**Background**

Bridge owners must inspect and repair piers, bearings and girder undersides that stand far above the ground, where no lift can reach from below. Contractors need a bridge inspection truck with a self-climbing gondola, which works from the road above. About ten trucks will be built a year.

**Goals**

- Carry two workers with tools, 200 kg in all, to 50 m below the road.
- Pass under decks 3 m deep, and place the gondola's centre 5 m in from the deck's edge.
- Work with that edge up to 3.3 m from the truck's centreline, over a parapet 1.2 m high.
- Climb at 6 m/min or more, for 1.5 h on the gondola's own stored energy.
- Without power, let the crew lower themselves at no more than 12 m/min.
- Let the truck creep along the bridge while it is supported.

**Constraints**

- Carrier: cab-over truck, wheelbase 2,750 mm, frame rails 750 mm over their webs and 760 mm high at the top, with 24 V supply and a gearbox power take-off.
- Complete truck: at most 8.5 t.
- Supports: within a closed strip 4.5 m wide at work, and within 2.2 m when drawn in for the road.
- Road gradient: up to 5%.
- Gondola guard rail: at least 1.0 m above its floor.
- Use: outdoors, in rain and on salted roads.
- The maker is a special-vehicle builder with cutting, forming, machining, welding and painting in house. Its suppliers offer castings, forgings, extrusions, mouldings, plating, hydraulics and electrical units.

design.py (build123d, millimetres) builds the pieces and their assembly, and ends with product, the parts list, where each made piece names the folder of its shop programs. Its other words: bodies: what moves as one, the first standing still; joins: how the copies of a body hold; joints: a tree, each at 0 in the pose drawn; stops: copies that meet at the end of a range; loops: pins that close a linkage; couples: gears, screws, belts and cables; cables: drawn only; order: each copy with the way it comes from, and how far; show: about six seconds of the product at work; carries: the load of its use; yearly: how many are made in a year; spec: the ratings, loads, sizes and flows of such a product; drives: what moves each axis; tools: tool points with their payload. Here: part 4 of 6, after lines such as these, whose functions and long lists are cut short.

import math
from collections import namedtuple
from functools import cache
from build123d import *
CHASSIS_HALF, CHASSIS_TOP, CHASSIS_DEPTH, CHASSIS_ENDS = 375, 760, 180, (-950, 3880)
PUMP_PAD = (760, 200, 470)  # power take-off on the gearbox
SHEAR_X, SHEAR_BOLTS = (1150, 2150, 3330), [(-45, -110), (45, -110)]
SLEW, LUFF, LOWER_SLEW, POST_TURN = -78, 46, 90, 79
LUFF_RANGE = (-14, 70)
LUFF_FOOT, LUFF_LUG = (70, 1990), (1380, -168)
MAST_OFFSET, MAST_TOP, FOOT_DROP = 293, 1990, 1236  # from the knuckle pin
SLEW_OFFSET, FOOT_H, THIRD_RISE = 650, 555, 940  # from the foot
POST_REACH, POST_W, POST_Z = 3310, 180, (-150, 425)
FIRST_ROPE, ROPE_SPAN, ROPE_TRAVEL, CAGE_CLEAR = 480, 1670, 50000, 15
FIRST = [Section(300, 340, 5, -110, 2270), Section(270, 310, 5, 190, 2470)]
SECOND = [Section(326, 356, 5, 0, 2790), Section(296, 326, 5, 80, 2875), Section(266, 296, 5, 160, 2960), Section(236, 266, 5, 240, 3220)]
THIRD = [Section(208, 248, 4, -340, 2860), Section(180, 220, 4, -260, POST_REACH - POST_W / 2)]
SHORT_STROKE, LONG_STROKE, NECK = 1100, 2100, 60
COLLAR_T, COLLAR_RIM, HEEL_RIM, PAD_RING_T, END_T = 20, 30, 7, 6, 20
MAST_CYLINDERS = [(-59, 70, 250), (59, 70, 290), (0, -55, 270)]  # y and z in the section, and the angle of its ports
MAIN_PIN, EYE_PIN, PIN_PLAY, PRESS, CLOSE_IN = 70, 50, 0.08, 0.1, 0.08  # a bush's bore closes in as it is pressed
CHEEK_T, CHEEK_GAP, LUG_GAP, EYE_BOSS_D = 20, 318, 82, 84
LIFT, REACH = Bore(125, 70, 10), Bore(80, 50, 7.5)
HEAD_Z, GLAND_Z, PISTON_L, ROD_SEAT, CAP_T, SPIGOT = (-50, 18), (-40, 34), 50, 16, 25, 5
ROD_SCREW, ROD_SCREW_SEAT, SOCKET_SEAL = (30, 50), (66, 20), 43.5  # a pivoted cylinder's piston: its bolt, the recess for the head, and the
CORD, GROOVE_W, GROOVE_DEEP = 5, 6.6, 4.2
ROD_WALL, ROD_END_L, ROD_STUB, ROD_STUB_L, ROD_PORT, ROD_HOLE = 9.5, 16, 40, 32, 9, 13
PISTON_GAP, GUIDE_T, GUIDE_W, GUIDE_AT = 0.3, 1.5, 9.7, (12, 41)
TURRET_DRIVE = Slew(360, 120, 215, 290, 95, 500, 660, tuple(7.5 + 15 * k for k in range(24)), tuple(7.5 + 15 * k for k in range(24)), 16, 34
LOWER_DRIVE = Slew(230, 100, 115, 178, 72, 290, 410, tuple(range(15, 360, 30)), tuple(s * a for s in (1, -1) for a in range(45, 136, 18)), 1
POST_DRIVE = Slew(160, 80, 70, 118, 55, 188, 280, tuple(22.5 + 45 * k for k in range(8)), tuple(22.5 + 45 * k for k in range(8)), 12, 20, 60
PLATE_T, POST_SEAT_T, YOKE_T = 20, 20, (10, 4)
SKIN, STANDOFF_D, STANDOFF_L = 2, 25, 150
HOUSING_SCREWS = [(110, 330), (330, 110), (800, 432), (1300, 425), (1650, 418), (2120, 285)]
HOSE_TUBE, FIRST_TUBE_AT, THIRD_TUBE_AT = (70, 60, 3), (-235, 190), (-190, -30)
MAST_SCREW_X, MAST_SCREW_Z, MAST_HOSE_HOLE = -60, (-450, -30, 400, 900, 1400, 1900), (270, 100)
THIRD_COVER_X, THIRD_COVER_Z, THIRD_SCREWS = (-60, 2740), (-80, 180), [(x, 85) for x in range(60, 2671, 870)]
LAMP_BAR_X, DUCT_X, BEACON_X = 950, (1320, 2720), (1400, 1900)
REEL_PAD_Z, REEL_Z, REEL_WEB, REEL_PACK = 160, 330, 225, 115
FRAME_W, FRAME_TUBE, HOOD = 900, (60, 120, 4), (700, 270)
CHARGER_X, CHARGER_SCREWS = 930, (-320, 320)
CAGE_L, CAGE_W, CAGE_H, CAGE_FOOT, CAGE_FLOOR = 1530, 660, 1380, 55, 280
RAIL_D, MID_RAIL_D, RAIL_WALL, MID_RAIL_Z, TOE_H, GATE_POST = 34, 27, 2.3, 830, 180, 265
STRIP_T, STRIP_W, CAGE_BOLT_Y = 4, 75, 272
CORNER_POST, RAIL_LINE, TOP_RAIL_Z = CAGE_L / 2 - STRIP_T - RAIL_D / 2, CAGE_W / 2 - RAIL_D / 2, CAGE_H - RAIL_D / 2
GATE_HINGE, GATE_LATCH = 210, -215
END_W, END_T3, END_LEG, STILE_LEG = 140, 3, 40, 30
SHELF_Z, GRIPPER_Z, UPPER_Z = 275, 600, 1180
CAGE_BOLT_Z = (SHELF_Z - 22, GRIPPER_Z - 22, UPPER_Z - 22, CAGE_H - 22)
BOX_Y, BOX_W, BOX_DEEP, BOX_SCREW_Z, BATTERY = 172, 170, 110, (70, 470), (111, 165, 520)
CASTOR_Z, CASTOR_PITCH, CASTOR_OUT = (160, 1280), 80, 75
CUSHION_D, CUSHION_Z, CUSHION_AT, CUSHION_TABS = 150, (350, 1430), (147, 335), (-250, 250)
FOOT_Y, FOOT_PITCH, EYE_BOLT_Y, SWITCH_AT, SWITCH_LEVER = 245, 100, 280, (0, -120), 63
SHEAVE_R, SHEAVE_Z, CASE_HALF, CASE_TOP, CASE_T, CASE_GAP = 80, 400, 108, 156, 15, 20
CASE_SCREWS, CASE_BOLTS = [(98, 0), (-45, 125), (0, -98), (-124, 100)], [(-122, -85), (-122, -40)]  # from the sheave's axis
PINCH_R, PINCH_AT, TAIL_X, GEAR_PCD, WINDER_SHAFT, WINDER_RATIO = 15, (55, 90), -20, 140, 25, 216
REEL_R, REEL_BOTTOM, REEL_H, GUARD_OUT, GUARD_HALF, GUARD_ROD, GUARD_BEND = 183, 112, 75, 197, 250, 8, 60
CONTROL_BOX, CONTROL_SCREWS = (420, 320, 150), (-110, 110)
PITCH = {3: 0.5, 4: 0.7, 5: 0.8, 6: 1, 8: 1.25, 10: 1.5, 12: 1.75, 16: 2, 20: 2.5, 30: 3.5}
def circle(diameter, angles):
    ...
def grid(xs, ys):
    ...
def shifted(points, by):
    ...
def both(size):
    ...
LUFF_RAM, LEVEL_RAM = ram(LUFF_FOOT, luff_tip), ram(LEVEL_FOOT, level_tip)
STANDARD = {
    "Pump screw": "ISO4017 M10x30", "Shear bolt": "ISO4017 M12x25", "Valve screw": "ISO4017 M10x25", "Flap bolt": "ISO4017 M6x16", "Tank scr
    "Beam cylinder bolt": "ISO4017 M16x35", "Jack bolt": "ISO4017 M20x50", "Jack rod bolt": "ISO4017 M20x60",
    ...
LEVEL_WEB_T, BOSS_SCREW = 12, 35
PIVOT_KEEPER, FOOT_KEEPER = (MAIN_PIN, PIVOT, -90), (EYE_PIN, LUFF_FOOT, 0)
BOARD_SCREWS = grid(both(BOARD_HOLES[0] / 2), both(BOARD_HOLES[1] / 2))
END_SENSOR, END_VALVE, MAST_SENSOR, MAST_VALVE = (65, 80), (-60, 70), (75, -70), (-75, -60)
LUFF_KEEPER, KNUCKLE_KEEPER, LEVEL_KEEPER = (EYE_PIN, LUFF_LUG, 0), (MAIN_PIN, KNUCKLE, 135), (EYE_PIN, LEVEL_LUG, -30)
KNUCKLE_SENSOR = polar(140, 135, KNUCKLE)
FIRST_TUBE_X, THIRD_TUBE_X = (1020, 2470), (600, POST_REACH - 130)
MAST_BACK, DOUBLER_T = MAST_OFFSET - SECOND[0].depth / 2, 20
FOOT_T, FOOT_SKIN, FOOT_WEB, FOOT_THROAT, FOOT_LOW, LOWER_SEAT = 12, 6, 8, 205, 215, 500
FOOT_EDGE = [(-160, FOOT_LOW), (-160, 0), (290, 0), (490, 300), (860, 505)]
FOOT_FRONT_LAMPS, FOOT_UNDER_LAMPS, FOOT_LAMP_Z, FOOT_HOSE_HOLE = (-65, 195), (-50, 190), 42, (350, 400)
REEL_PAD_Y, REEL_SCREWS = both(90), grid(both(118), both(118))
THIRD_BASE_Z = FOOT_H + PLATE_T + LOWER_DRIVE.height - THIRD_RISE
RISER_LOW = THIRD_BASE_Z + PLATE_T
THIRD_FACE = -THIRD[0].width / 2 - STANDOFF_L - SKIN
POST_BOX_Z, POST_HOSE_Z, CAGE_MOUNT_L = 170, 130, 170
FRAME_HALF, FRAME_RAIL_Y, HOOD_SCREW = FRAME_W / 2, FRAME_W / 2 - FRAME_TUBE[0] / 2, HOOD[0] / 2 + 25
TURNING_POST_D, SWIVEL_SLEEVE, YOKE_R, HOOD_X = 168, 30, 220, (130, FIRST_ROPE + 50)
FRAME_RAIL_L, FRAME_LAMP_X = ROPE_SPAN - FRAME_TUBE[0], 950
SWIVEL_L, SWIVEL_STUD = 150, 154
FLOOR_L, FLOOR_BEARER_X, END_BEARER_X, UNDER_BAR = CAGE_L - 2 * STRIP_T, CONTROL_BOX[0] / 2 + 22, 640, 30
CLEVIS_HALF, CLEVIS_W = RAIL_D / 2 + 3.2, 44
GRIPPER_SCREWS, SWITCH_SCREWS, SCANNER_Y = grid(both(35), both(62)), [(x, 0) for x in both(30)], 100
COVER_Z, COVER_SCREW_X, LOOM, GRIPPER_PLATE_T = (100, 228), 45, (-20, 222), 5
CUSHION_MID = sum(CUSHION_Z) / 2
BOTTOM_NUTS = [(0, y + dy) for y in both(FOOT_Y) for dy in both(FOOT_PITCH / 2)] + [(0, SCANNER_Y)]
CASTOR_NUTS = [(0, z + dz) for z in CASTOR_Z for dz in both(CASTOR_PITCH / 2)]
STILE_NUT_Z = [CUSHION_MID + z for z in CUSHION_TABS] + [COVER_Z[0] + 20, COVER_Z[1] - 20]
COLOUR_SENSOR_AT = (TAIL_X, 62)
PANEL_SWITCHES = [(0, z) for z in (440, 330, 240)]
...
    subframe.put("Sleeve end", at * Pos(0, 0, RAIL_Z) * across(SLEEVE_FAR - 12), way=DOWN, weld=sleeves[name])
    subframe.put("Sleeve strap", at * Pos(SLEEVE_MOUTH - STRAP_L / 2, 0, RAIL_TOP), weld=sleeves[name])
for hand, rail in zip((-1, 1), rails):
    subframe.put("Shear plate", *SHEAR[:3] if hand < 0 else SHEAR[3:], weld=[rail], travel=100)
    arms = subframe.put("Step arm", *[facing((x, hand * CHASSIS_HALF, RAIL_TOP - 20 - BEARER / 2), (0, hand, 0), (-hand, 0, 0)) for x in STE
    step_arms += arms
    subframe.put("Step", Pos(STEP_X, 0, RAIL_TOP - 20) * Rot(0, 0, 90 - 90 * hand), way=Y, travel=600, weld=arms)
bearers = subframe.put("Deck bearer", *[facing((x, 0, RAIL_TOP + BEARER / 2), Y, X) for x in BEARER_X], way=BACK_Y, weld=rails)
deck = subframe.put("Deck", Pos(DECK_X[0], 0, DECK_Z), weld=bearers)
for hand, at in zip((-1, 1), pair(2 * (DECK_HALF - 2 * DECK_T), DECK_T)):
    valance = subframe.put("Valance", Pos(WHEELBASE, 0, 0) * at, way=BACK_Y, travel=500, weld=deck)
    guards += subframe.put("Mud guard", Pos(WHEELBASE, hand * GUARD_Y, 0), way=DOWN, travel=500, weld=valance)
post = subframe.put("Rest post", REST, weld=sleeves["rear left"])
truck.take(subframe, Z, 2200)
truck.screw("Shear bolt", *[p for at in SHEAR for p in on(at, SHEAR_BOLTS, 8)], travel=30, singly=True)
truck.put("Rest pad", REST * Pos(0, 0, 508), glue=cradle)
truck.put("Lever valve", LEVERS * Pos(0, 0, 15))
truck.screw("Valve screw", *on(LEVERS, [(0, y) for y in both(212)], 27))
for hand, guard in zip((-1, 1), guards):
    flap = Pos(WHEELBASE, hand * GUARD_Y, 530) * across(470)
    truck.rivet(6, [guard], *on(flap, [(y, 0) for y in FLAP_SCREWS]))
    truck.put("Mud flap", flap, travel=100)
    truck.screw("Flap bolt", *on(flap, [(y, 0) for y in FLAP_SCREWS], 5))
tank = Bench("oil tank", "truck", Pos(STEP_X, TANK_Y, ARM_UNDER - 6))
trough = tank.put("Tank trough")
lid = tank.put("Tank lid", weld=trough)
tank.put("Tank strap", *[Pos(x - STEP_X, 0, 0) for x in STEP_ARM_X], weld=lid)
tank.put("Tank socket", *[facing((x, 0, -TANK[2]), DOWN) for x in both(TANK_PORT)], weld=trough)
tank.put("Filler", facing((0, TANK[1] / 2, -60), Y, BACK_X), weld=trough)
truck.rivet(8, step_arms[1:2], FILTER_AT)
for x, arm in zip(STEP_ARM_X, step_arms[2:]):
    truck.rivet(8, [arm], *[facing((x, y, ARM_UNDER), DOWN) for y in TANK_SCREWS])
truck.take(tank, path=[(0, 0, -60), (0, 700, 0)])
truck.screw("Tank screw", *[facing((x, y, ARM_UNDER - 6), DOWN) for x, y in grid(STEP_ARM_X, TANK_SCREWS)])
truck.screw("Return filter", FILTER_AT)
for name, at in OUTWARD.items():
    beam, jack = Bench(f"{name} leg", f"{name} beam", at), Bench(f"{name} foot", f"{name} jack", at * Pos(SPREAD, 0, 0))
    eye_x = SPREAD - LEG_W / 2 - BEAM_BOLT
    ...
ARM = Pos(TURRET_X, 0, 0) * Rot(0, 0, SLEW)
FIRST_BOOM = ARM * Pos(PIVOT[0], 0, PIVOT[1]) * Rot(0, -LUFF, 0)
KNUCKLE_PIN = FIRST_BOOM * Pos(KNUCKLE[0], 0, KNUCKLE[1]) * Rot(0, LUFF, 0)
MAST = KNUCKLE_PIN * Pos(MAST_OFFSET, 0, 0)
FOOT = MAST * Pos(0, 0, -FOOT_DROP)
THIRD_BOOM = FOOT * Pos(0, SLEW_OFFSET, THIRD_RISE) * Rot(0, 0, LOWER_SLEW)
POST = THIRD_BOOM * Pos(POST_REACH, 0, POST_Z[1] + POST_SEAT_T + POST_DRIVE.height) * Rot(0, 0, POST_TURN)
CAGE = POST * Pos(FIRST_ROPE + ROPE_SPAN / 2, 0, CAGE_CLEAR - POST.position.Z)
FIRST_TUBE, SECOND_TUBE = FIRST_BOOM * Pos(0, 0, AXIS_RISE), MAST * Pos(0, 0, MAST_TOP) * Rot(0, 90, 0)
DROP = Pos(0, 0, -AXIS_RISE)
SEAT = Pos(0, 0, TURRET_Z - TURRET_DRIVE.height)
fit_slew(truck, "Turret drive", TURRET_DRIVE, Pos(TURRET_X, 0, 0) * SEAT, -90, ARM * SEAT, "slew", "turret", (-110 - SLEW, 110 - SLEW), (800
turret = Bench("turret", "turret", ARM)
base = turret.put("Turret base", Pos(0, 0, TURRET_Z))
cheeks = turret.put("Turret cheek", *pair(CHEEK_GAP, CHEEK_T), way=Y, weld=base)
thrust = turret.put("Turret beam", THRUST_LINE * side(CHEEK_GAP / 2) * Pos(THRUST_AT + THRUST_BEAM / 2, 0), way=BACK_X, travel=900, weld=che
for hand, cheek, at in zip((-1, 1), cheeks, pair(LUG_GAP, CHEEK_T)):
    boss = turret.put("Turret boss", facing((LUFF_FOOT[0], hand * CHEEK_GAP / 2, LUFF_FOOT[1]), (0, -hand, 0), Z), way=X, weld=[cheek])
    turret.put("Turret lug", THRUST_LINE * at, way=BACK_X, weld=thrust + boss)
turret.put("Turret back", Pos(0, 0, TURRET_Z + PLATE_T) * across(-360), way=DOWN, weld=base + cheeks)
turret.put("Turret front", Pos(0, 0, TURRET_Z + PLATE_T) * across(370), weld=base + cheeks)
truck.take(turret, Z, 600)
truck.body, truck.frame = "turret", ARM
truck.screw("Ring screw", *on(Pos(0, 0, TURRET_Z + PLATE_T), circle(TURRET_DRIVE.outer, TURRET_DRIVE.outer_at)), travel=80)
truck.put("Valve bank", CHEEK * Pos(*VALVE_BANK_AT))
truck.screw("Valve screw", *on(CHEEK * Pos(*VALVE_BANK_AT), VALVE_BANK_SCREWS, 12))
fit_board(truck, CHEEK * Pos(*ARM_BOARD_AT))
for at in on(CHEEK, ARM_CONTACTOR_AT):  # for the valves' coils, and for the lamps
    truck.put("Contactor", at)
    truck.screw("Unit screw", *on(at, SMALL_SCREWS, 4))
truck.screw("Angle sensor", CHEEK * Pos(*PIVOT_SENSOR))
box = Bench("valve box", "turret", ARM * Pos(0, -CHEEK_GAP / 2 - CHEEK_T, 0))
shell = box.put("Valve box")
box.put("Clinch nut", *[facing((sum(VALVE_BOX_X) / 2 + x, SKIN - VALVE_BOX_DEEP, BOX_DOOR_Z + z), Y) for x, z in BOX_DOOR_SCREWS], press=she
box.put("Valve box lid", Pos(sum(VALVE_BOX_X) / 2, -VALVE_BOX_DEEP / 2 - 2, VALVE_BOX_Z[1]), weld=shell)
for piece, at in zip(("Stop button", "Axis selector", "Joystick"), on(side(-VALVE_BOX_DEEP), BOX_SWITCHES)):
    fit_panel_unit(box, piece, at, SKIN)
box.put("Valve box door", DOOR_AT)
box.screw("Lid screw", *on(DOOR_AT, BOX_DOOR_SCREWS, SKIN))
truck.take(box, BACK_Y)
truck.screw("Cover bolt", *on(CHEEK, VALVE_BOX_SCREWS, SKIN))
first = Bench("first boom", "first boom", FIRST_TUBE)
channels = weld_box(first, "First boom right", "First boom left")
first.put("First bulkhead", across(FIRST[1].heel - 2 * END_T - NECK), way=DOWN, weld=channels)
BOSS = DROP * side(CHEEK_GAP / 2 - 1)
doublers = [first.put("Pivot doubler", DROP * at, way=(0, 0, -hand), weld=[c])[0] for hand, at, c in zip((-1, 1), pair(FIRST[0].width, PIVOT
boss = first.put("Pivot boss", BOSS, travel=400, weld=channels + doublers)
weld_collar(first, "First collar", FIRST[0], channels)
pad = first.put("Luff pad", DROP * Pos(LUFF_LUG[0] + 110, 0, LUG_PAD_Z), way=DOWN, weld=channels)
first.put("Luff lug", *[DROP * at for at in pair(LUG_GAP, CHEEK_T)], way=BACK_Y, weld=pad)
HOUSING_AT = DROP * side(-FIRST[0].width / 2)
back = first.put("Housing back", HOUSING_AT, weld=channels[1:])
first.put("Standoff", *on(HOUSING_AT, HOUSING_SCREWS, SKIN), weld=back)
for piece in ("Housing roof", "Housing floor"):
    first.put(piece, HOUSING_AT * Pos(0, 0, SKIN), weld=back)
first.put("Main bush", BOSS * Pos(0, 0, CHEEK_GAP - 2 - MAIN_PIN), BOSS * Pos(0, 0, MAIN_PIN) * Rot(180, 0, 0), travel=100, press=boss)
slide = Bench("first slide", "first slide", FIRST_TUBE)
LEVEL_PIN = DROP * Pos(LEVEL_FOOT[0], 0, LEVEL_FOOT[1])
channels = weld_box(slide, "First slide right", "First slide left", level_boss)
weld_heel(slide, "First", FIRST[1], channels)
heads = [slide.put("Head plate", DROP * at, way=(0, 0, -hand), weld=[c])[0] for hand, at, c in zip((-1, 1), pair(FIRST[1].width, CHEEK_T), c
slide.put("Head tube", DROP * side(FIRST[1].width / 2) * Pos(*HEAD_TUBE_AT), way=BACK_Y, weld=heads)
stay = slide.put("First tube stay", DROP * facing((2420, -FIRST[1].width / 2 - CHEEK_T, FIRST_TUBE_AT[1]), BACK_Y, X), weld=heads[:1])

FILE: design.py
slide.put("First hose tube", DROP * Pos(FIRST_TUBE_X[0], *FIRST_TUBE_AT), way=BACK_Y, weld=stay)
reach_cylinder(slide, FIRST[1], "first telescope", "Short", SHORT_STROKE, "first boom", 80)
level, *level_by = lift_cylinder("level", LEVEL_RAM, FIRST_TUBE * LEVEL_PIN * Rot(0, 90 - LEVEL_RAM.angle, 0), "first slide", "second boom")
slide.take(level, Z, 1300)
slide.put("Flush pin", LEVEL_PIN * side(FIRST[1].width / 2 - 1), travel=320)
slide.screw("Pin set screw", *[LEVEL_PIN * Pos(0, y, (EYE_PIN - PIN_PLAY) / 2 + 20) for y in both(LUG_GAP / 2 + BOSS_SCREW)], travel=160)
telescope(first, FIRST[0], slide, FIRST[1])
fit_rod_end(first, FIRST[1])
first.put("Housing lid", HOUSING_AT * Pos(0, 0, SKIN + STANDOFF_L))
first.screw("Cover bolt", *on(HOUSING_AT, HOUSING_SCREWS, 2 * SKIN + STANDOFF_L))

luff, *luff_by = lift_cylinder("luff", LUFF_RAM, ARM * Pos(LUFF_FOOT[0], 0, LUFF_FOOT[1]) * Rot(0, 90 - LUFF_RAM.angle, 0), "turret", "first boom")
truck.take(luff, Z, 900)
fit_pin(truck, "Foot pin", FOOT_KEEPER, CHEEK_GAP / 2 + CHEEK_T, 1)
truck.take(first, Z, 900)
fit_pin(truck, "Pivot pin", PIVOT_KEEPER, CHEEK_GAP / 2 + CHEEK_T)
truck.body, truck.frame = "first boom", FIRST_BOOM
fit_pin(truck, "Lug pin", LUFF_KEEPER, LUG_GAP / 2 + CHEEK_T)
LUFF_SPAN = [v - LUFF for v in LUFF_RANGE]
joint("luff", "hinge", "turret", "first boom", FIRST_BOOM, BACK_Y, LUFF_SPAN)
joint("level", "hinge", "first slide", "second boom", KNUCKLE_PIN, Y, LUFF_SPAN)
# Rated: with the luffing cylinder's lever as the arm stands, and less than that for the levelling one; peak: with the longest. At 70 degrees they give 84 and 53 kN m
drive("luff", *luff_by, 120000, 155000, 1.5)
drive("level", *level_by, 58000, 78000, 1.5)
couples.append({"follows": "level", "drive": "luff", "ratio": 1, "cable": True})

# ---------------------------------------------------------------- second boom, from the inside out

lower = Bench("lower stage", "lower stage", SECOND_TUBE)
channels = weld_box(lower, "Lower stage channel")
weld_heel(lower, "Lower", SECOND[3], channels)
lower.put("Foot diaphragm", across(MAST_TOP + FOOT_DROP - FOOT_LOW), weld=channels)
lower.frame = FOOT
skin = lower.put("Foot skin", way=DOWN, weld=channels)
plates = lower.put("Foot plate", across(SECOND[3].depth / 2), weld=channels + skin)
deck = lower.put("Foot deck", Pos(0, 0, FOOT_LOW - FOOT_WEB), way=BACK_X, weld=plates)
web = lower.put("Foot web", way=BACK_X, weld=plates + deck)
plates += lower.put("Foot plate", across(-SECOND[3].depth / 2 - FOOT_T), way=DOWN, weld=channels + skin + deck + web)
lower.put("Lower seat", Pos(0, SLEW_OFFSET, FOOT_H), weld=plates + web)
FOOT_FACE = across(SECOND[3].depth / 2 + FOOT_T)
lower.put("Reel post", *on(FOOT_FACE, [(y, REEL_PAD_Z) for y in REEL_PAD_Y]), weld=plates[:1])
lower.frame = SECOND_TUBE
# The three cylinders share one valve, and the pump's flow.
STAGE_SPEED = 33
reach_cylinder(lower, SECOND[3], "lower stage", "Long", LONG_STROKE, "middle stage", STAGE_SPEED, MAST_CYLINDERS[2])

inner, PIPED = lower, {}
for k, title, outer_body in ((2, "Middle", "upper stage"), (1, "Upper", "second boom")):
    stage = Bench(f"{title.lower()} stage", f"{title.lower()} stage", SECOND_TUBE)
    channels = weld_box(stage, f"{title} stage channel")
    weld_collar(stage, f"{title} stage collar", SECOND[k], channels)
    weld_heel(stage, title, SECOND[k], channels)
    PIPED[k] = stage.body, reach_cylinder(stage, SECOND[k], stage.name, "Long", LONG_STROKE, outer_body, STAGE_SPEED, MAST_CYLINDERS[k - 1], piped=True)
    telescope(stage, SECOND[k], inner, SECOND[k + 1])
    fit_rod_nut(stage, SECOND[k + 1], MAST_CYLINDERS[k])
    inner = stage

mast = Bench("second boom", "second boom", SECOND_TUBE)
channels = weld_box(mast, "Mast channel right", "Mast channel left")
mast.put("Mast top", across(-END_T), way=DOWN, weld=channels)
weld_collar(mast, "Mast collar", SECOND[0], channels)
mast.frame = KNUCKLE_PIN
doubler = mast.put("Mast doubler", across(MAST_BACK - DOUBLER_T), way=DOWN, weld=channels)
arms = mast.put("Levelling arm", *pair(LUG_GAP, CHEEK_T), way=BACK_X, weld=doubler)
BOSS = side(FIRST[1].width / 2 - 1)
boss = mast.put("Knuckle boss", BOSS, travel=320, weld=arms)
mast.put("Main bush", BOSS * Pos(0, 0, FIRST[1].width - 2 - MAIN_PIN), BOSS * Pos(0, 0, MAIN_PIN) * Rot(180, 0, 0), travel=100, press=boss)
mast.frame = SECOND_TUBE
telescope(mast, SECOND[0], inner, SECOND[1])
fit_rod_end(mast, SECOND[1], MAST_CYLINDERS[0], MAST_SENSOR, MAST_VALVE, "Long stroke sensor")
mast.body, mast.frame = "lower stage", FOOT
mast.rivet(8, mast.put("Reel bracket", Pos(REEL_WEB, 0, 0), way=X), *on(across(REEL_WEB + 4) * Pos(0, REEL_Z), REEL_SCREWS))
mast.screw("Reel bracket bolt", *on(across(REEL_WEB + 4), [(y, REEL_PAD_Z) for y in REEL_PAD_Y]), travel=150)
mast.put("Hose reel", across(REEL_WEB + 4) * Pos(0, REEL_Z))
mast.screw("Mount screw", *on(across(REEL_WEB + 4) * Pos(0, REEL_Z), REEL_SCREWS, 6), travel=160)
mast.screw("Work lamp", *on(FOOT_FACE, [(y, FOOT_LAMP_Z) for y in FOOT_FRONT_LAMPS]), *[facing((0, y, 0), DOWN, X) for y in FOOT_UNDER_LAMPS], side(FOOT_EDGE[0][0]) * Pos(0, FOOT_LAMP_Z + 8))
mast.body, mast.frame = "second boom", MAST
mast.put("Lower mast cover", way=X)
mast.put("Wide grommet", facing((MAST_HOSE_HOLE[0], SECOND[0].width / 2 + SKIN, MAST_HOSE_HOLE[1]), Y), travel=30)
cover = Bench("upper mast cover", "second boom", MAST)
cover.put("Mast cover cap", weld=cover.put("Upper mast cover"))
mast.take(cover, X)
mast.screw("Mast cover screw", *[facing((MAST_SCREW_X, hand * (SECOND[0].width / 2 + SKIN), z), (0, hand, 0)) for hand in (1, -1) for z in MAST_SCREW_Z])
mast.frame = MAST
truck.take(mast, X, 900)
truck.body, truck.frame = "first slide", FIRST_BOOM
fit_pin(truck, "Knuckle pin", KNUCKLE_KEEPER, FIRST[1].width / 2 + CHEEK_T)
truck.screw("Angle sensor", side(-FIRST[1].width / 2 - CHEEK_T) * Pos(*KNUCKLE_SENSOR))
truck.body, truck.frame = "second boom", KNUCKLE_PIN
fit_pin(truck, "Lug pin", LEVEL_KEEPER, LUG_GAP / 2 + CHEEK_T)

# ---------------------------------------------------------------- third boom, post and suspension frame

truck.body, truck.frame = "lower stage", FOOT
SEAT = Pos(0, SLEW_OFFSET, FOOT_H + PLATE_T)
fit_slew(truck, "Lower drive", LOWER_DRIVE, SEAT, 90, SEAT * Rot(0, 0, LOWER_SLEW), "lower slew", "third boom", (-60, 130), (3000, 4500, 4))
third = Bench("third boom", "third boom", THIRD_BOOM)
channels = weld_box(third, "Third boom channel")
third.put("Third end plate", across(THIRD[0].heel - END_T), way=DOWN, weld=channels)
weld_collar(third, "Third collar", THIRD[0], channels)
webs = third.put("Riser web", *[Pos(0, 0, (RISER_LOW - THIRD[0].depth / 2) / 2) * across(x) for x in (-185, 185 - FOOT_T)], way=BACK_Y, weld=channels)
risers = [third.put("Riser side", at, way=BACK_Y, weld=webs + [c])[0] for at, c in zip(pair(THIRD[0].width, FOOT_T), channels[::-1])]
third.put("Third base", Pos(0, 0, THIRD_BASE_Z), way=DOWN, weld=webs + risers)
third.put("Standoff", *on(side(-THIRD[0].width / 2), THIRD_SCREWS), weld=channels[1:])
DUCT = Pos(0, 50, -THIRD[0].depth / 2 - 20)
duct = third.put("Lamp duct", DUCT, way=DOWN, weld=channels[:1])

tip = Bench("third slide", "third slide", THIRD_BOOM)
channels = weld_box(tip, "Third slide channel")
weld_heel(tip, "Third", THIRD[1], channels)
POST_AXIS = Pos(POST_REACH, 0, 0)
post = tip.put("Support post", POST_AXIS, way=X, weld=channels)
for at, c in zip(pair(90, 10), channels[::-1]):
    tip.put("Post gusset", Pos(THIRD[1].mouth, 0, THIRD[1].depth / 2) * at, way=Y, weld=post + [c])
tip.put("Post foot", POST_AXIS * Pos(0, 0, POST_Z[0] - 6), way=DOWN, weld=post)
tip.put("Cage mount", POST_AXIS * facing((0, POST_W / 2, POST_Z[0] + 30), Y, X), weld=post)
tip.put("Post seat", POST_AXIS * Pos(0, 0, POST_Z[1]), weld=post)
stay = tip.put("Third tube stay", facing((THIRD_TUBE_X[1] - 60, -THIRD[1].width / 2, THIRD_TUBE_AT[1]), BACK_Y, X), weld=channels[1:])
tip.put("Third hose tube", Pos(THIRD_TUBE_X[0], *THIRD_TUBE_AT), way=BACK_Y, weld=stay)
reach_cylinder(tip, THIRD[1], "third telescope", "Long", LONG_STROKE, "third boom", 95)
telescope(third, THIRD[0], tip, THIRD[1])
fit_rod_end(third, THIRD[1])
third.rivet(8, duct, *[DUCT * facing((x, 0, -20), DOWN) for x in (LAMP_BAR_X, *BEACON_X)])
third.screw("Lamp bar", DUCT * facing((LAMP_BAR_X, 0, -20), DOWN, X))
third.screw("Beacon", *[DUCT * facing((x, 0, -20), DOWN) for x in BEACON_X])
truck.take(third, Z, 600)
truck.body, truck.frame = "third boom", THIRD_BOOM
truck.screw("Ring screw", *on(Pos(0, 0, RISER_LOW), circle(LOWER_DRIVE.outer, LOWER_DRIVE.outer_at)), travel=80)
cover = Bench("third cover", "third boom", THIRD_BOOM)
shell = cover.put("Third cover")
cover.put("Third cover end", across(THIRD_COVER_X[0] - SKIN) * Pos(THIRD_FACE + (STANDOFF_L + 1) / 2, sum(THIRD_COVER_Z) / 2), way=DOWN, weld=shell)
truck.take(cover, BACK_Y)
truck.screw("Cover bolt", *on(side(THIRD_FACE), THIRD_SCREWS))

truck.body = "third slide"
TIP_VALVE = POST_AXIS * Pos(0, 0, POST_BOX_Z) * across(POST_W / 2)
truck.put("Tip valve", TIP_VALVE)
truck.screw("Cover bolt", *on(TIP_VALVE, grid(both(55), both(60)), 6))
SEAT = POST_AXIS * Pos(0, 0, POST_Z[1] + POST_SEAT_T)
fit_slew(truck, "Post drive", POST_DRIVE, SEAT, -90, SEAT * Rot(0, 0, POST_TURN), "post turn", "frame", (-90 - POST_TURN, 90 - POST_TURN), (800, 1200, 6))
frame = Bench("suspension frame", "frame", POST)
ROPES, TUBE_Z, FRAME_TOP = (FIRST_ROPE, FIRST_ROPE + ROPE_SPAN), YOKE_T[0] + FRAME_TUBE[1] / 2, YOKE_T[0] + FRAME_TUBE[1]
yoke = frame.put("Lower yoke")
post = frame.put("Turning post", Pos(0, 0, YOKE_T[0]), weld=yoke)
cross = frame.put("Frame cross", Pos(ROPES[0], 0, TUBE_Z), weld=yoke)
web = frame.put("Yoke web", Pos(0, 0, YOKE_T[0]), weld=yoke)
frame.put("Upper yoke", Pos(0, 0, FRAME_TOP), weld=post + cross + web)
frame.put("Post cap", Pos(0, 0, YOKE_T[0] + 340), weld=post)

frame_rails = frame.put("Frame rail", *[Pos(0, y, TUBE_Z) for y in both(FRAME_RAIL_Y)], way=X, weld=cross)
cross += frame.put("Frame cross", Pos(ROPES[1], 0, TUBE_Z), way=X, weld=frame_rails)
for x, bar in zip(ROPES, cross):
    frame.put("Swivel sleeve", Pos(x, 0, YOKE_T[0]), weld=[bar])
truck.take(frame, Z, 500)
truck.body, truck.frame = "frame", POST
truck.screw("Yoke screw", *on(Pos(0, 0, YOKE_T[0]), circle(POST_DRIVE.outer, POST_DRIVE.outer_at)), travel=170)
for x in ROPES:
    truck.put("Swivel", Pos(x, 0, YOKE_T[0]), way=DOWN)
    truck.screw("Swivel nut", Pos(x, 0, FRAME_TOP), Pos(x, 0, FRAME_TOP + 14.8), singly=True)  # the second locks the first
hood = Bench("anchor hood", "frame", POST * Pos(0, 0, FRAME_TOP + YOKE_T[1]))
hood.put("Hood side", across(HOOD_X[1]), facing((HOOD_X[0], 0, 0), BACK_X, BACK_Y), weld=hood.put("Anchor hood"))
truck.rivet(8, cross[:1], *on(Pos(ROPES[0], 0, FRAME_TOP), [(0, y) for y in both(HOOD_SCREW)]))
truck.take(hood)
truck.screw("Mount screw", *on(Pos(ROPES[0], 0, FRAME_TOP + YOKE_T[1] + SKIN), [(0, y) for y in both(HOOD_SCREW)]))
CHARGER = Pos(CHARGER_X, FRAME_RAIL_Y, FRAME_TOP)
truck.rivet(8, frame_rails[1:], *on(CHARGER, [(x, 0) for x in CHARGER_SCREWS]))
truck.put("Charger", CHARGER)
truck.screw("Mount screw", *on(CHARGER, [(x, 0) for x in CHARGER_SCREWS], 5))
FRAME_LAMPS = [facing((FRAME_LAMP_X, y, YOKE_T[0]), DOWN, X) for y in both(FRAME_RAIL_Y)]
truck.rivet(8, frame_rails, *FRAME_LAMPS)
truck.screw("Lamp bar", *FRAME_LAMPS)

# ---------------------------------------------------------------- gondola

cage = Bench("gondola", "gondola", CAGE)
floor = cage.put("Cage floor", Pos(0, 0, CAGE_FLOOR))
bearers = cage.put("Floor bearer", *[Pos(x, 0, CAGE_FLOOR - SKIN - 15) for x in (*both(FLOOR_BEARER_X), *both(END_BEARER_X))], way=DOWN, weld=floor)
for hand in (-1, 1):
    line = Pos(0, hand * RAIL_LINE, 0)
    strips = cage.put("Corner strip", *[facing((e * (CAGE_L - STRIP_T) / 2 - hand * STRIP_T / 2, hand * (CAGE_W - STRIP_W) / 2, 0), (hand, 0, 0), (0, hand, 0)) for e in (-1, 1)], way=X, weld=floor)
    cage.put("Under bar", Pos(0, hand * (CAGE_W - UNDER_BAR) / 2, CAGE_FOOT + UNDER_BAR / 2), way=(0, hand, 0), weld=strips)
    posts = []
    for x, turn in ((-CORNER_POST, 0), (-GATE_POST, 180), (GATE_POST, 0), (CORNER_POST, 180)):
        corner = abs(x) == CORNER_POST
        posts += cage.put("Rail post" if corner or hand < 0 else "Middle post", line * Pos(x, 0, CAGE_FLOOR) * Rot(0, 0, turn), weld=floor + [strips[x > 0]] * corner)
    for k, x in enumerate((-1, 0, 1)):
        if x or hand > 0:  # in front, the gate has its own
            cage.put("Side mid rail" if x else "Centre mid rail", line * Pos(x * (CORNER_POST + GATE_POST) / 2, 0, MID_RAIL_Z), travel=700, weld=posts[k:k + 2])
    cage.put("Toe board", Pos(0, 0, CAGE_FLOOR) * pair(2 * (RAIL_LINE - RAIL_D / 2 - 1.5), 1.5)[hand > 0], way=(0, 0, hand), travel=200, weld=floor + posts)
    if hand > 0:
        cage.put("Back rail", line * Pos(0, 0, TOP_RAIL_Z), weld=posts)
        continue
    GATE_LINE = line * Pos(0, 0, TOP_RAIL_Z)
    fronts = [cage.put("Front rail", GATE_LINE * Pos(x, 0, 0), weld=ends)[0] for x, ends in zip(both((CORNER_POST + GATE_POST) / 2), (posts[:2], posts[2:]))]
    hinge = cage.put("Hinge clevis", GATE_LINE * Pos(GATE_HINGE, 0, 0) * Rot(0, 0, 90), weld=posts[2:3])
    tab = cage.put("Gate tab", GATE_LINE * side(-RAIL_D / 2) * Pos(GATE_LATCH - CLEVIS_W / 2 - 50, 0), weld=fronts[:1])
    latch = cage.put("Latch clevis", GATE_LINE * Pos(GATE_LATCH, 0, 0), weld=tab)
    LOW_LINE = line * Pos(0, 0, MID_RAIL_Z)  # the lower bar has a hinge and a stop of its own; the upper one's pin latches both
    cage.put("Hinge clevis", LOW_LINE * Pos(GATE_HINGE, 0, 0) * Rot(0, 0, 90), way=Y, travel=200, weld=posts[2:3])
    low_tab = cage.put("Gate tab", LOW_LINE * side(-RAIL_D / 2) * Pos(GATE_LATCH - CLEVIS_W / 2 - 50, 0), weld=posts[1:2])
    cage.put("Latch clevis", LOW_LINE * Pos(GATE_LATCH, 0, 0), weld=low_tab)
leaf = Bench("gate", "gate", CAGE * GATE_LINE * Pos(GATE_HINGE, 0, 0))
gate = leaf.put("Gate bar")
strut = leaf.put("Gate strut", Pos((GATE_LATCH - GATE_HINGE) / 2, 0, (MID_RAIL_Z - TOP_RAIL_Z) / 2) * Rot(0, 90, 0), way=X, weld=gate)
leaf.put("Gate bar", Pos(0, 0, MID_RAIL_Z - TOP_RAIL_Z), way=DOWN, weld=strut)
cage.take(leaf, Y, 200)
cage.screw("Hinge bolt", *[at * Pos(GATE_HINGE, 0, CLEVIS_HALF) for at in (GATE_LINE, LOW_LINE)], travel=80)
cage.screw("Hinge nut", *[at * facing((GATE_HINGE, 0, -CLEVIS_HALF), DOWN) for at in (GATE_LINE, LOW_LINE)])
cage.put("Latch pin", GATE_LINE * Pos(GATE_LATCH, 0, CLEVIS_HALF), body="latch pin", travel=90)
joint("gate", "hinge", "gondola", "gate", CAGE * GATE_LINE * Pos(GATE_HINGE, 0, 0), DOWN, (0, 123), after={"latch pin": 60}, holds_by="hand")
joint("latch pin", "slide", "gondola", "latch pin", CAGE * GATE_LINE * Pos(GATE_LATCH, 0, 0), Z, (0, 60), loose=True)
stops.extend({"joint": "gate", "at": at, "between": gate + other} for at, other in ((0, latch), (123, hinge)))

tray = Bench("control panel", "gondola", CAGE * Pos(0, 0, CAGE_FLOOR - SKIN - 30 - CONTROL_BOX[2]))
shell = tray.put("Control tray")
tray.put("Control side", side(-CONTROL_BOX[1] / 2), facing((0, CONTROL_BOX[1] / 2, 0), Y, BACK_X), weld=shell)
tray.put("Wide grommet", *[facing((way * CONTROL_BOX[0] / 2, 0, 90), (way, 0, 0)) for way in (-1, 1)], travel=30)
for piece, at, screws in [("Motor driver", at, DRIVER_SCREWS) for at in DRIVER_AT] + [("Contactor", CONTACTOR_AT, SMALL_SCREWS), ("Converter", CONVERTER_AT, SMALL_SCREWS)]:
    tray.rivet(4, shell, *on(Pos(*at), screws))
    tray.put(piece, Pos(*at))
    tray.screw("Unit screw", *on(Pos(*at), screws, 4))
tray.rivet(3, shell, *on(Pos(*CAGE_BOARD_AT), BOARD_SCREWS))
fit_board(tray, Pos(*CAGE_BOARD_AT))
for x, bearer in zip(both(FLOOR_BEARER_X), bearers):
    cage.rivet(6, [bearer], *[facing((x, y, CAGE_FLOOR - SKIN - 30), DOWN) for y in CONTROL_SCREWS])
cage.take(tray, DOWN)
cage.screw("Cover bolt", *[facing((x, y, CAGE_FLOOR - 2 * SKIN - 30), DOWN) for x, y in grid(both(FLOOR_BEARER_X), CONTROL_SCREWS)])

ENDS = {"right": Pos(ROPE_SPAN / 2, 0, 0), "left": Rot(0, 0, 180) * Pos(ROPE_SPAN / 2, 0, 0)}
for name, at in ENDS.items():
    stand = Bench(f"{name} end frame", "gondola", CAGE * at)
    STILES = Pos(0, CAGE_W / 2, 0), Rot(0, 0, 180) * Pos(0, CAGE_W / 2, 0)
    bottom = stand.put("Bottom bar", Pos(0, 0, CAGE_FOOT) * Rot(0, 180, 0))
    stiles = stand.put("Stile", *STILES, weld=bottom)
    shelf = stand.put("Winder shelf", Pos(0, 0, SHELF_Z), way=X, weld=stiles)
    stand.put("Winder bracket", *[Pos(0, 0, SHELF_Z) * cheek for cheek in pair(2 * WINDER_FACE, BRACKET_T)], way=X, weld=shelf)
    bar = stand.put("Gripper bar", Pos(0, 0, GRIPPER_Z), way=X, weld=stiles)
    stand.put("Gripper plate", Pos(0, 0, GRIPPER_Z - END_T3 - GRIPPER_PLATE_T), path=[(0, 0, -45), (300, 0, 0)], weld=bar)
    BOXES = [Pos(0, y, GRIPPER_Z) for y in both(BOX_Y)]
    boxes = []
    for k, box_at in enumerate(BOXES, 1):
        box = Bench(f"{name} box {k}", "gondola", stand.frame * box_at)
        boxes += box.put("Battery box", weld=bar)
        nuts = [facing((14 - BOX_DEEP / 2, hand * (BOX_W / 2 - SKIN), z), (0, -hand, 0), X) for hand, z in grid((1, -1), BOX_SCREW_Z)]
        box.put("Clinch nut", *nuts, path=[(0, 0, 10), (-100, 0, 0)], press=boxes[-1:])
        stand.take(box, X)
    for box_at, box in zip(BOXES[:1 if name == "left" else 2], boxes):
        stand.put("Battery stop", box_at * Pos(0, 0, BATTERY[2] + 0.3), weld=[box])
    over = stand.put("Upper bar", Pos(0, 0, UPPER_Z), weld=stiles + boxes)
    head = stand.put("Top bar", Pos(0, 0, CAGE_H), weld=stiles)
    for z, cross_bar in zip(CAGE_BOLT_Z, (shelf, bar, over, head)):
        stand.put("Weld nut", *[facing((END_T3 - END_W / 2, y, z), X, Z) for y in both(CAGE_BOLT_Y)], path=[(0, 0, 25), (-30, 0, 0), (0, 0, 300)], weld=cross_bar)
    stand.rivet(5, head, *on(Pos(*SWITCH_AT, CAGE_H), SWITCH_SCREWS))
    stand.rivet(6, bottom, *[facing((x, y, CAGE_FOOT), DOWN) for x, y in BOTTOM_NUTS])
    stand.step([stand.copy("Rivet nut M6", facing((*COLOUR_SENSOR_AT, SHELF_Z - END_T3), DOWN))], path=[(0, 0, -60), (300, 0, 0)])
    joins.append([stand.steps[-1]["put"][0], shelf[0], "crimp"])
    for hand, stile in zip((1, -1), stiles):
        stand.rivet(6, [stile], *[facing((x, hand * CAGE_W / 2, z), (0, hand, 0)) for x, z in CASTOR_NUTS + grid([COVER_SCREW_X], STILE_NUT_Z)])
    stand.put("Loom grommet", *[facing((LOOM[0], y, z - END_T3), DOWN) for y, z in grid(both(LOOM[1]), (SHELF_Z, GRIPPER_Z))], travel=30)

    winder = Bench(f"{name} winder", "gondola", CAGE * at * Pos(SHEAVE_R, 0, SHEAVE_Z) * side(0))
    sheave_body, rotor_body, MOTOR = f"{name} sheave", f"{name} rotor", Pos(0, 0, WINDER_FACE + 90)
    unit = [winder.copy("Winder reducer", Pos(0, 0, WINDER_FACE)), winder.copy("Reducer shaft", body=sheave_body), winder.copy("Winder motor", MOTOR), winder.copy("Winder rotor", MOTOR, rotor_body)]
    winder.step(unit)
    winder.put("Key", *[Rot(0, 0, turn) for turn in KEYS_AT], way=X, travel=200, body=sheave_body)
    # The sheave's case is pressed together on its own, with the anvil under the hub, and then slides onto the reducer's shaft
    sheave_case = Bench(f"{name} sheave case", "gondola", winder.frame)
    for piece, z in (("Gear plate", CASE_GAP / 2), ("Brake plate", -WINDER_FACE)):
        plate = sheave_case.put(piece, Pos(0, 0, z), way=DOWN, travel=150)
        rings = [sheave_case.copy("Sheave bearing outer", Pos(0, 0, z)), sheave_case.copy("Sheave bearing inner", Pos(0, 0, z), sheave_body)]
        sheave_case.step(rings, DOWN, 150)
        if piece == "Gear plate":
            sheave = sheave_case.put("Sheave", way=DOWN, travel=150, body=sheave_body)
            for turn in PINCH_AT:
                pinch = Bench(f"{name} pinch {turn}", "gondola", winder.frame * Rot(0, 0, turn) * Pos(PINCH_AXIS, 0, 0))
                pinch.put("Pinch fork")
                pinch.put("Pinch roller", Pos(0, 0, -3.8), way=BACK_X, travel=60)
                pinch.put("Pinch pin", Pos(0, 0, -PINCH_PIN_L / 2), travel=30)  # the plates keep it in
                sheave_case.take(pinch, X, 100)
            sheave_case.put("Winder ring", Pos(0, 0, -CASE_GAP / 2), way=DOWN, travel=150)
            for turn in PINCH_AT:
                sheave_case.put("Disc springs", Rot(0, 0, turn) * across(PINCH_AXIS + CLEVIS_BACK), way=BACK_Y, travel=60)
                sheave_case.screw("Pinch screw", Rot(0, 0, turn) * across(CASE_TOP + PINCH_TRAVEL))  # its head stands clear while the rope is in
        # The outer ring is only a push fit, against the face of the reducer or the brake
        joins.extend([[rings[0], plate[0], "press"], [rings[1], sheave[0], "press"]])
    sheave_case.screw("Case screw", *[facing((x, y, -WINDER_FACE), DOWN) for x, y in CASE_SCREWS], travel=70)
    winder.take(sheave_case, DOWN, 150)
    winder.screw("Gear screw", *on(Pos(0, 0, WINDER_FACE + 10), GEAR_SCREWS), travel=40)
    BRAKE = Pos(0, 0, -WINDER_FACE) * Rot(0, 180, 0)
    winder.put("Brake", BRAKE, travel=150)
    winder.screw("Gear screw", *on(BRAKE, GEAR_SCREWS, 10), travel=40)
    stand.take(winder, X, 400)
    BOLTS = shifted(CASE_BOLTS, (SHEAVE_R, SHEAVE_Z))
    stand.screw("Winder bolt", *[facing((x, WINDER_FACE + BRACKET_T, z), Y) for x, z in BOLTS], travel=100)
    stand.screw("Winder nut", *[facing((x, -WINDER_FACE - BRACKET_T, z), BACK_Y) for x, z in BOLTS], travel=40)
    joint(f"{name} winder", "hinge", "gondola", sheave_body, winder.frame, Z)
    joint(f"{name} rotor", "hinge", "gondola", rotor_body, winder.frame * MOTOR, Z)
    couples.append({"follows": f"{name} rotor", "drive": f"{name} winder", "ratio": WINDER_RATIO, "between": [unit[3], unit[1]], "unit": True})
    drive(f"{name} winder", unit[2], unit[3], 280, 560, round(math.degrees(7000 / 60 / SHEAVE_R)))

    guard = Bench(f"{name} guard", "gondola", CAGE * at)
    hoops = guard.put("Guard hoop", Pos(0, 0, GUARD_Z[0]))
    rods = guard.put("Guard bar", *[Pos(GUARD_OUT + GUARD_ROD, y, GUARD_Z[0] - GUARD_ROD) for y in (-160, 0, 160)], way=X, weld=hoops)
    hoops += guard.put("Guard hoop", Pos(0, 0, GUARD_Z[1]), weld=rods)
    stand.take(guard, X)
    weld(hoops[:1], shelf)
    weld(hoops[1:], bar)

    reel = Bench(f"{name} reel", f"{name} reel", CAGE * at)
    HUB = Pos(0, 0, CAGE_FOOT + END_T3 + SPINDLE_FOOT)
    hub = reel.put("Reel hub", HUB)
    plate = reel.put("Reel disc", Pos(0, 0, REEL_BOTTOM), weld=hub)
    band = reel.put("Reel band", Pos(0, 0, REEL_BOTTOM + REEL_T), weld=plate)
    reel.put("Reel ring", Pos(0, 0, REEL_BOTTOM + REEL_T + REEL_H), weld=band)
    reel.put("Reel bush", HUB, press=hub)
    reel.body = "gondola"
    reel.put("Reel spindle", Pos(0, 0, CAGE_FOOT + END_T3), way=DOWN)
    reel.put("Reel washer", HUB * Pos(0, 0, HUB_L + 0.5))
    reel.screw("Mount screw", HUB * Pos(0, 0, HUB_L + 3.5))
    stand.take(reel, path=[(0, 0, END_LEG - 1), (500, 0, 0)])
    stand.screw("Spindle bolt", facing((0, 0, CAGE_FOOT), DOWN))
    joint(f"{name} reel", "hinge", "gondola", f"{name} reel", CAGE * at * HUB, Z, holds_by="load")
    stand.step([stand.copy("Colour sensor", facing((*COLOUR_SENSOR_AT, SHELF_Z - END_T3), DOWN, BACK_X))], path=[(0, 0, -50), (300, 0, 0)])
    stand.screw("Area sensor", facing((0, SCANNER_Y, CAGE_FOOT), DOWN, X))
    stand.put("Gripper", Pos(0, 0, GRIPPER_Z), way=X)
    stand.screw("Gripper screw", *on(Pos(0, 0, GRIPPER_Z + 6), GRIPPER_SCREWS), travel=260, singly=True)
    stand.screw("Frame nut", *[facing((x, y, GRIPPER_Z - END_T3 - GRIPPER_PLATE_T), DOWN) for x, y in GRIPPER_SCREWS], travel=50, singly=True)
    for k, box_at in enumerate(BOXES):
        if name == "left" and k:
            fit_panel_unit(stand, "Stop button", Pos(0, BOX_Y, UPPER_Z), END_T3)
            lid = Bench("operation panel", "gondola", stand.frame * box_at)
            lid.put("Operation panel")
            for piece, (y, z) in zip(["Supply selector", "Rotary switch", "Rotary switch", "Charging socket"], [*PANEL_SWITCHES, PANEL_SOCKET]):
                fit_panel_unit(lid, piece, facing((-BOX_DEEP / 2 - 5, y, z), BACK_X, BACK_Y), 1.5)
            stand.take(lid, BACK_X, 200)
        else:
            stand.put("Battery", box_at, way=BACK_X, travel=200)
            stand.put("Battery lid", box_at, way=BACK_X, travel=200)
        stand.screw("Lid screw", *[box_at * facing((14 - BOX_DEEP / 2, hand * (BOX_W / 2 + 1.5), z), (0, hand, 0)) for hand in (1, -1) for z in BOX_SCREW_Z], travel=20)
    TOP = Pos(0, 0, CAGE_H)
    fit_panel_unit(stand, "Rope guide", TOP, END_T3)
    stand.put("Lead grommet", TOP * Pos(0, SWITCH_AT[1] - 48), travel=30)
    stand.put("Limit switch", TOP * Pos(*SWITCH_AT))
    stand.screw("Switch screw", *on(TOP * Pos(*SWITCH_AT), SWITCH_SCREWS, 4))
    stand.screw("Eye bolt", *on(TOP, [(0, y) for y in both(EYE_BOLT_Y)]))
    stand.screw("Frame nut", *[TOP * facing((0, y, -END_T3), DOWN) for y in both(EYE_BOLT_Y)], singly=True)
    stand.put("Reel cover", way=X)
    for hand in (1, -1):
        face = facing((0, hand * CAGE_W / 2, 0), (0, hand, 0), (-hand, 0, 0))
        stand.screw("Cover bolt", *on(face, [(-hand * COVER_SCREW_X, z) for z in (COVER_Z[0] + 20, COVER_Z[1] - 20)], 1.5))
        stand.put("Cushion", Pos(0, hand * CAGE_W / 2, CUSHION_MID) * Rot(90 - 90 * hand, 0, 0), way=Y)
        stand.screw("Cover bolt", *on(face, [(-hand * COVER_SCREW_X, CUSHION_MID + z) for z in CUSHION_TABS], 3))
        for castor in on(face, [(0, z) for z in CASTOR_Z]):
            stand.step([stand.copy("Castor fork", castor), stand.copy("Castor wheel", castor * facing((0, 0, CASTOR_OUT), X))], Z, at=castor)
            stand.screw("Cover bolt", *on(castor, [(0, y) for y in both(CASTOR_PITCH / 2)], 4), travel=22)
        foot = Pos(0, hand * FOOT_Y, CAGE_FOOT) * Rot(180, 0, 0)
        stand.put("Cage foot", foot)
        stand.screw("Foot screw", *on(foot, [(0, y) for y in both(FOOT_PITCH / 2)], 12), travel=80)
    cage.take(stand, X, 600)
    cage.screw("Cage bolt", *[at * facing((-END_W / 2 - STRIP_T, y, z), BACK_X) for y, z in grid(both(CAGE_BOLT_Y), CAGE_BOLT_Z)], travel=24, singly=True)
truck.take(cage, X, 2500)
CAGE_RISE = math.floor(POST.position.Z + YOKE_T[0] - SWIVEL_L - CAGE_CLEAR - CAGE_H - SWITCH_LEVER)  # until the limit switches meet the swivels
joint("hoist", "cord", "frame", "gondola", POST * Pos(sum(ROPES) / 2, 0, YOKE_T[0] - SWIVEL_L), DOWN, (-CAGE_RISE, ROPE_TRAVEL - CAGE_RISE))
couples.append({"follows": "hoist", "drive": "left winder", "ratio": round(math.radians(SHEAVE_R), 4), "drum": "Sheave-2"})


# ================================================================ what each piece is made of, or bought as

S355, S235, DC01, C45, CRMO = "structural steel S355", "mild steel S235", "steel DC01", "steel C45", "alloy steel 42CrMo4"
BLUE, YELLOW, BLACK, WHITE, ZINC = "#1630b4 paint", "#f0c010 paint", "#18181a paint", "#f2f2f0 paint", "zinc steel"
pieces = {piece: {"bought": name} for piece, name in STANDARD.items()}


def made(material, finish, names):
    for name in names.split(", "):
        pieces[name] = {"folder": name.lower().replace(" ", "_"), "material": material, "finish": finish}


def bought(name, *parts):
    """A unit, and its parts as (piece, finish, material, grams, threads...)."""
    for piece, finish, material, grams, *threads in parts:
        pieces[piece] = {"bought": name, "finish": finish, "material": material, "grams": grams, **({"threads": threads} if threads else {})}


def thread(male, size, start, stop, pitch=None):
    return {"male": male, "d": size, "pitch": pitch or PITCH[size], "from": list(start), "to": list(stop)}


def stud(size, length, pitch=None):
    return thread(True, size, (0, 0, 0), (0, 0, -length), pitch)


def tapped(size, start, stop, at=((0, 0),), pitch=None):
    return [thread(False, size, (x, y, start), (x, y, stop), pitch) for x, y in at]


made(S355, BLACK, "Subframe rail, Cross member, Sleeve, Sleeve end, Sleeve strap, Pedestal side, Pedestal web, Ring seat, Shear plate, Valve pad, Jack plate, Jack tube, Roller hood, Roller cheek")
made("structural steel S460", BLACK, "Outrigger beam")
made(S235, BLACK, "Step arm, Step, Deck bearer, Deck, Valance, Mud guard, Rest post, Rest cradle, Tank trough, Tank lid, Tank socket, Tank strap, Reel bracket")
made(S355, YELLOW, "Leg, Leg cap")
made("rubber EPDM", "black rubber", "Rest pad, Mud flap")
made(S355, BLUE, "Turret base, Turret cheek, Turret beam, Turret lug, Turret boss, Turret back, Turret front")
made(S355, BLUE, "First boom right, First boom left, First bulkhead, Pivot doubler, Pivot boss, First collar, Luff pad, Luff lug")
made(S355, BLUE, "First slide right, First slide left, Boom boss, Level web, First heel plate, Head plate, Head tube, Cylinder eye, Lift cap, Lift head, Luff barrel, Level barrel")
made(S355, BLUE, "Reach cap, Reach head, Short barrel, Long barrel, Mast channel right, Mast channel left, Mast top, Mast collar, Mast doubler, Levelling arm, Knuckle boss")
made(S355, BLUE, "First pad ring, Upper pad ring, Middle pad ring, Lower pad ring, Third pad ring, Pad keeper, Foot deck, Foot diaphragm, Swivel sleeve")
made(S355, BLUE, "Upper stage channel, Upper heel plate, Upper stage collar, Middle stage channel, Middle heel plate, Middle stage collar, Lower stage channel, Lower heel plate")
made(S355, BLUE, "Foot skin, Foot plate, Foot web, Lower seat, Third boom channel, Third end plate, Third collar, Riser web, Riser side, Third base, Third slide channel, Third heel plate")
made(S355, BLUE, "Support post, Post gusset, Post foot, Cage mount, Post seat, Lower yoke, Upper yoke, Yoke web, Turning post, Post cap, Frame cross, Frame rail")
made(S235, BLUE, "Standoff, Reel post, First tube stay, First hose tube, Third tube stay, Third hose tube, Lamp duct")
made(DC01, BLUE, "Valve box, Valve box lid, Valve box door, Housing back, Housing roof, Housing floor, Housing lid, Lower mast cover, Upper mast cover, Mast cover cap")
made(DC01, BLUE, "Third cover, Third cover end, Anchor hood, Hood side")
made(S355, "chrome", "Short rod, Long rod")
made(S355, "steel", "Rod end, Short feed pipe, Long feed pipe, Reach piston")
made(C45, "chrome", "Luff rod, Level rod")
made(C45, "blackened steel", "Reach gland, Lift gland, Lift piston, Sheave, Pinch roller, Pinch pin")
made(CRMO, "steel", "Pivot pin, Knuckle pin, Foot pin, Lug pin, Roller pin, Flush pin")
made(S235, ZINC, "Keeper, Reel spindle, Reel washer")
made("phosphor bronze", "bronze", "Main bush, Eye bush, Reel bush")

made("PA6", "#d8d4c4 plastic", "Corner pad")
made("PA6", "black plastic", "Rope guide")
made(S355, YELLOW, "Cage floor, Winder shelf, Gripper bar, Gripper plate")
made(S235, YELLOW, "Leg guard, Floor bearer, Corner strip, Under bar, Rail post, Middle post, Side mid rail, Centre mid rail, Front rail, Back rail, Gate bar, Gate strut")
made(S235, YELLOW, "Hinge clevis, Latch clevis, Gate tab, Bottom bar, Stile, Winder bracket, Upper bar, Top bar, Guard hoop, Guard bar, Reel hub")
made(DC01, YELLOW, "Toe board, Control tray, Control side, Battery box, Battery stop, Battery lid, Operation panel, Reel disc, Reel band, Reel ring")
made("aluminium 6061-T6", "aluminium", "Gear plate, Brake plate, Winder ring")
made("stainless steel 304", "stainless steel", "Reel cover")
made("FR4", "#1c6e38 plastic", "Control board")
pieces["Rod end"]["threads"] = [thread(True, ROD_STUB, (0, 0, -ROD_STUB_L), (0, 0, 3 - END_T), 1.5)]
pieces["Rope guide"]["threads"] = [thread(True, 22, (0, 0, -14), (0, 0, -END_T3 - 0.5), 1.5)]
for title, size in (("Lift", LIFT), ("Reach", REACH)):
    pieces[f"{title} gland"]["threads"] = [thread(True, size.bore + 10, (0, 0, -3), (0, 0, 13), 2)]
    pieces[f"{title} head"]["threads"] = [thread(False, size.bore + 10, (0, 0, HEAD_Z[1]), (0, 0, -4), 2)]
    bought(f"O-ring {size.bore - 8.5:g} x {CORD}, polyurethane 93 Shore A, for mineral oil", (f"{title} bore seal", "black rubber", "rubber PU", 7))
    pieces[f"{title} guide ring"] = {"bought": f"split piston guide ring {size.bore} x {GUIDE_W}", "finish": "brown plastic", "material": "PTFE", "grams": 10, "flexible": True}
    bought(f"O-ring {size.rod - 1.5:g} x {CORD}, polyurethane 93 Shore A, for mineral oil", (f"{title} rod seal", "black rubber", "rubber PU", 5))

SHEAR_THREADS = [thread(False, 12, (x + dx, y, CHASSIS_TOP + dz), (x + dx, y - math.copysign(20, y), CHASSIS_TOP + dz)) for x in SHEAR_X for dx, dz in SHEAR_BOLTS for y in both(CHASSIS_HALF)]
PUMP_THREADS = [thread(False, 10, (PUMP_PAD[0] + dx, *PUMP_PAD[1:]), (PUMP_PAD[0] + dx, PUMP_PAD[1] - 30, PUMP_PAD[2])) for dx in both(53)]
GLASS = "#24343a plastic"
bought("cab-over truck chassis, wheelbase 2750, diesel engine, 24 V 80 Ah, with power take-off",
       ("Chassis frame", BLACK, "steel", 1750000, *SHEAR_THREADS, *PUMP_THREADS), ("Cab", WHITE, "steel", 390000), ("Bumper", WHITE, "steel", 18000), ("Grille", WHITE, "ABS", 3000),
       ("Windscreen", GLASS, "glass", 16000), ("Windscreen seal", "black rubber", "rubber", 2000), ("Rear window", GLASS, "glass", 5000), ("Dashboard", "dark grey plastic", "PP", 35000),
       ("Seat", "grey plastic", "PP", 20000), ("Mirror", "black plastic", "ABS", 2000), ("Door handle", "black plastic", "ABS", 200), ("Wiper", BLACK, "steel", 500),
       ("Tail lamp", "#b01818 plastic", "PC", 900), ("Wheel", "#c8cacc paint", "steel", 23000), ("Tyre", "black rubber", "rubber", 25000),
       *[(f"{piece} {hand}", *rest) for hand in ("left", "right") for piece, *rest in
         (("Door glass", GLASS, "glass", 6000), ("Door seal", "black rubber", "rubber", 1200), ("Visor", "black plastic", "acrylic", 500), ("Headlamp", "#d8dce0 plastic", "PC", 2000))])
bought(f"gear pump 20 cm3, 30 L/min, {OIL} MPa", ("Pump", "dark grey paint", "aluminium", 4500))
bought("eight-section lever valve, 40 L/min, with relief and unloading coil 24 V", ("Lever valve", "dark grey paint", "cast iron", 19000))
bought("weld-on filler neck with breather cap", ("Filler", BLACK, "steel", 600))
bought("return filter, 10 micron, 60 L/min", ("Return filter", "grey paint", "aluminium", 1800, stud(8, 15)))
bought("hydraulic cylinder 40 x 25, stroke 1060", ("Beam cylinder", BLACK, "steel", 10000, *tapped(16, 0, 28)), ("Beam rod", "chrome", "steel", 6000))
bought("hydraulic jack cylinder 63 x 45, stroke 400, with pilot check valve and pressure sensor, CAN, 24 V", ("Jack cylinder", BLACK, "steel", 11000, *tapped(20, 0, 36)), ("Jack rod", "chrome", "steel", 8500, *tapped(20, 0, 40)))
bought("heavy-duty wheel 250 x 136, polyurethane 75 Shore D on iron, self-lubricating bush 50, 65 kN", ("Jack roller", "black rubber", "cast iron", 24000))
for title, size, grams in (("Turret", TURRET_DRIVE, (95000, 100000, 13000, 9000)), ("Lower", LOWER_DRIVE, (34000, 38000, 6000, 7000)), ("Post", POST_DRIVE, (14000, 16000, 2200, 4500))):
    bought(f"self-locking worm gearbox on a sealed slewing ring {2 * size.radius}, {size.ratio}:1, with orbital hydraulic motor and encoder",
           (f"{title} drive housing", BLUE, "cast iron", grams[0]), (f"{title} drive worm", "steel", "steel", grams[2]), (f"{title} drive motor", BLACK, "cast iron", grams[3]),
           (f"{title} drive ring", BLACK, "steel", grams[1], *tapped(size.screw, size.height, size.height - 2.5 * size.screw, circle(size.outer, size.outer_at))))
bought("proportional valve bank, seven sections, 30 L/min, CAN, coils 24 V 0.8 A", ("Valve bank", "dark grey paint", "cast iron", 28000))
bought("cased proportional valve with the arm's upper control panel, CAN, coils 24 V 0.8 A", ("Tip valve", BLUE, "aluminium", 5500))
bought("double counterbalance valve, 27 MPa", ("Holding valve", ZINC, "steel", 900, stud(12, 12)))
bought("absolute angle encoder, gravity-referenced, CAN, 24 V", ("Angle sensor", "black plastic", "aluminium", 200, stud(8, 10)))
bought("draw-wire encoder 2.5 m, CAN, 24 V", ("Stroke sensor", "black plastic", "aluminium", 450, stud(8, 10)))
bought("draw-wire encoder 7 m, CAN, 24 V", ("Long stroke sensor", "black plastic", "aluminium", 600, stud(8, 10)))
bought("spring hose reel with rotary union and slip ring, 7 m", ("Hose reel", BLACK, "steel", 14000))
bought("LED work lamp 24 V 12 W", ("Work lamp", "#fff8e0 plastic", "aluminium", 350, stud(6, FOOT_SKIN)))
bought("LED lamp bar 24 V 24 W", ("Lamp bar", "#e8e8e0 plastic", "aluminium", 1500, stud(8, 15)))
bought("LED beacon 24 V 6 W", ("Beacon", "#30343c plastic", "PC", 250, stud(8, 15)))
bought("battery charger 24 V to 48 V 5 A, cased, with its fuse and its lead", ("Charger", BLUE, "aluminium", 12000))
bought("rope swivel M16 with swaged socket, 35 kN", ("Swivel", ZINC, "steel", 1400, thread(True, 16, (0, 0, SWIVEL_STUD), (0, 0, 100))))
bought("slotted shaft nut KM8, M40 x 1.5", ("Rod nut", "steel", "steel", 85, *tapped(ROD_STUB, 0, 9, pitch=1.5)))
bought("port plug M12 with hexagon socket, sealant coated", ("Port plug", ZINC, "steel", 5, stud(12, 8)))
bought(f"hexagon bolt M{ROD_SCREW[0]} x {ROD_SCREW[1]}, class 10.9, to ISO 4017", ("Rod screw", "blackened steel", "steel", 500, stud(*ROD_SCREW)))
bought("fork head DIN 71752 G8 x 16", ("Pinch fork", ZINC, "steel", 36, thread(False, 8, (CLEVIS_BACK, 0, 0), (CLEVIS, 0, 0))))
bought(f"stack of sixteen disc springs DIN 2093 A16, 16 x 8.2 x 0.9, {STACK_FREE} high when free", ("Disc springs", "blackened steel", "spring steel", 17))
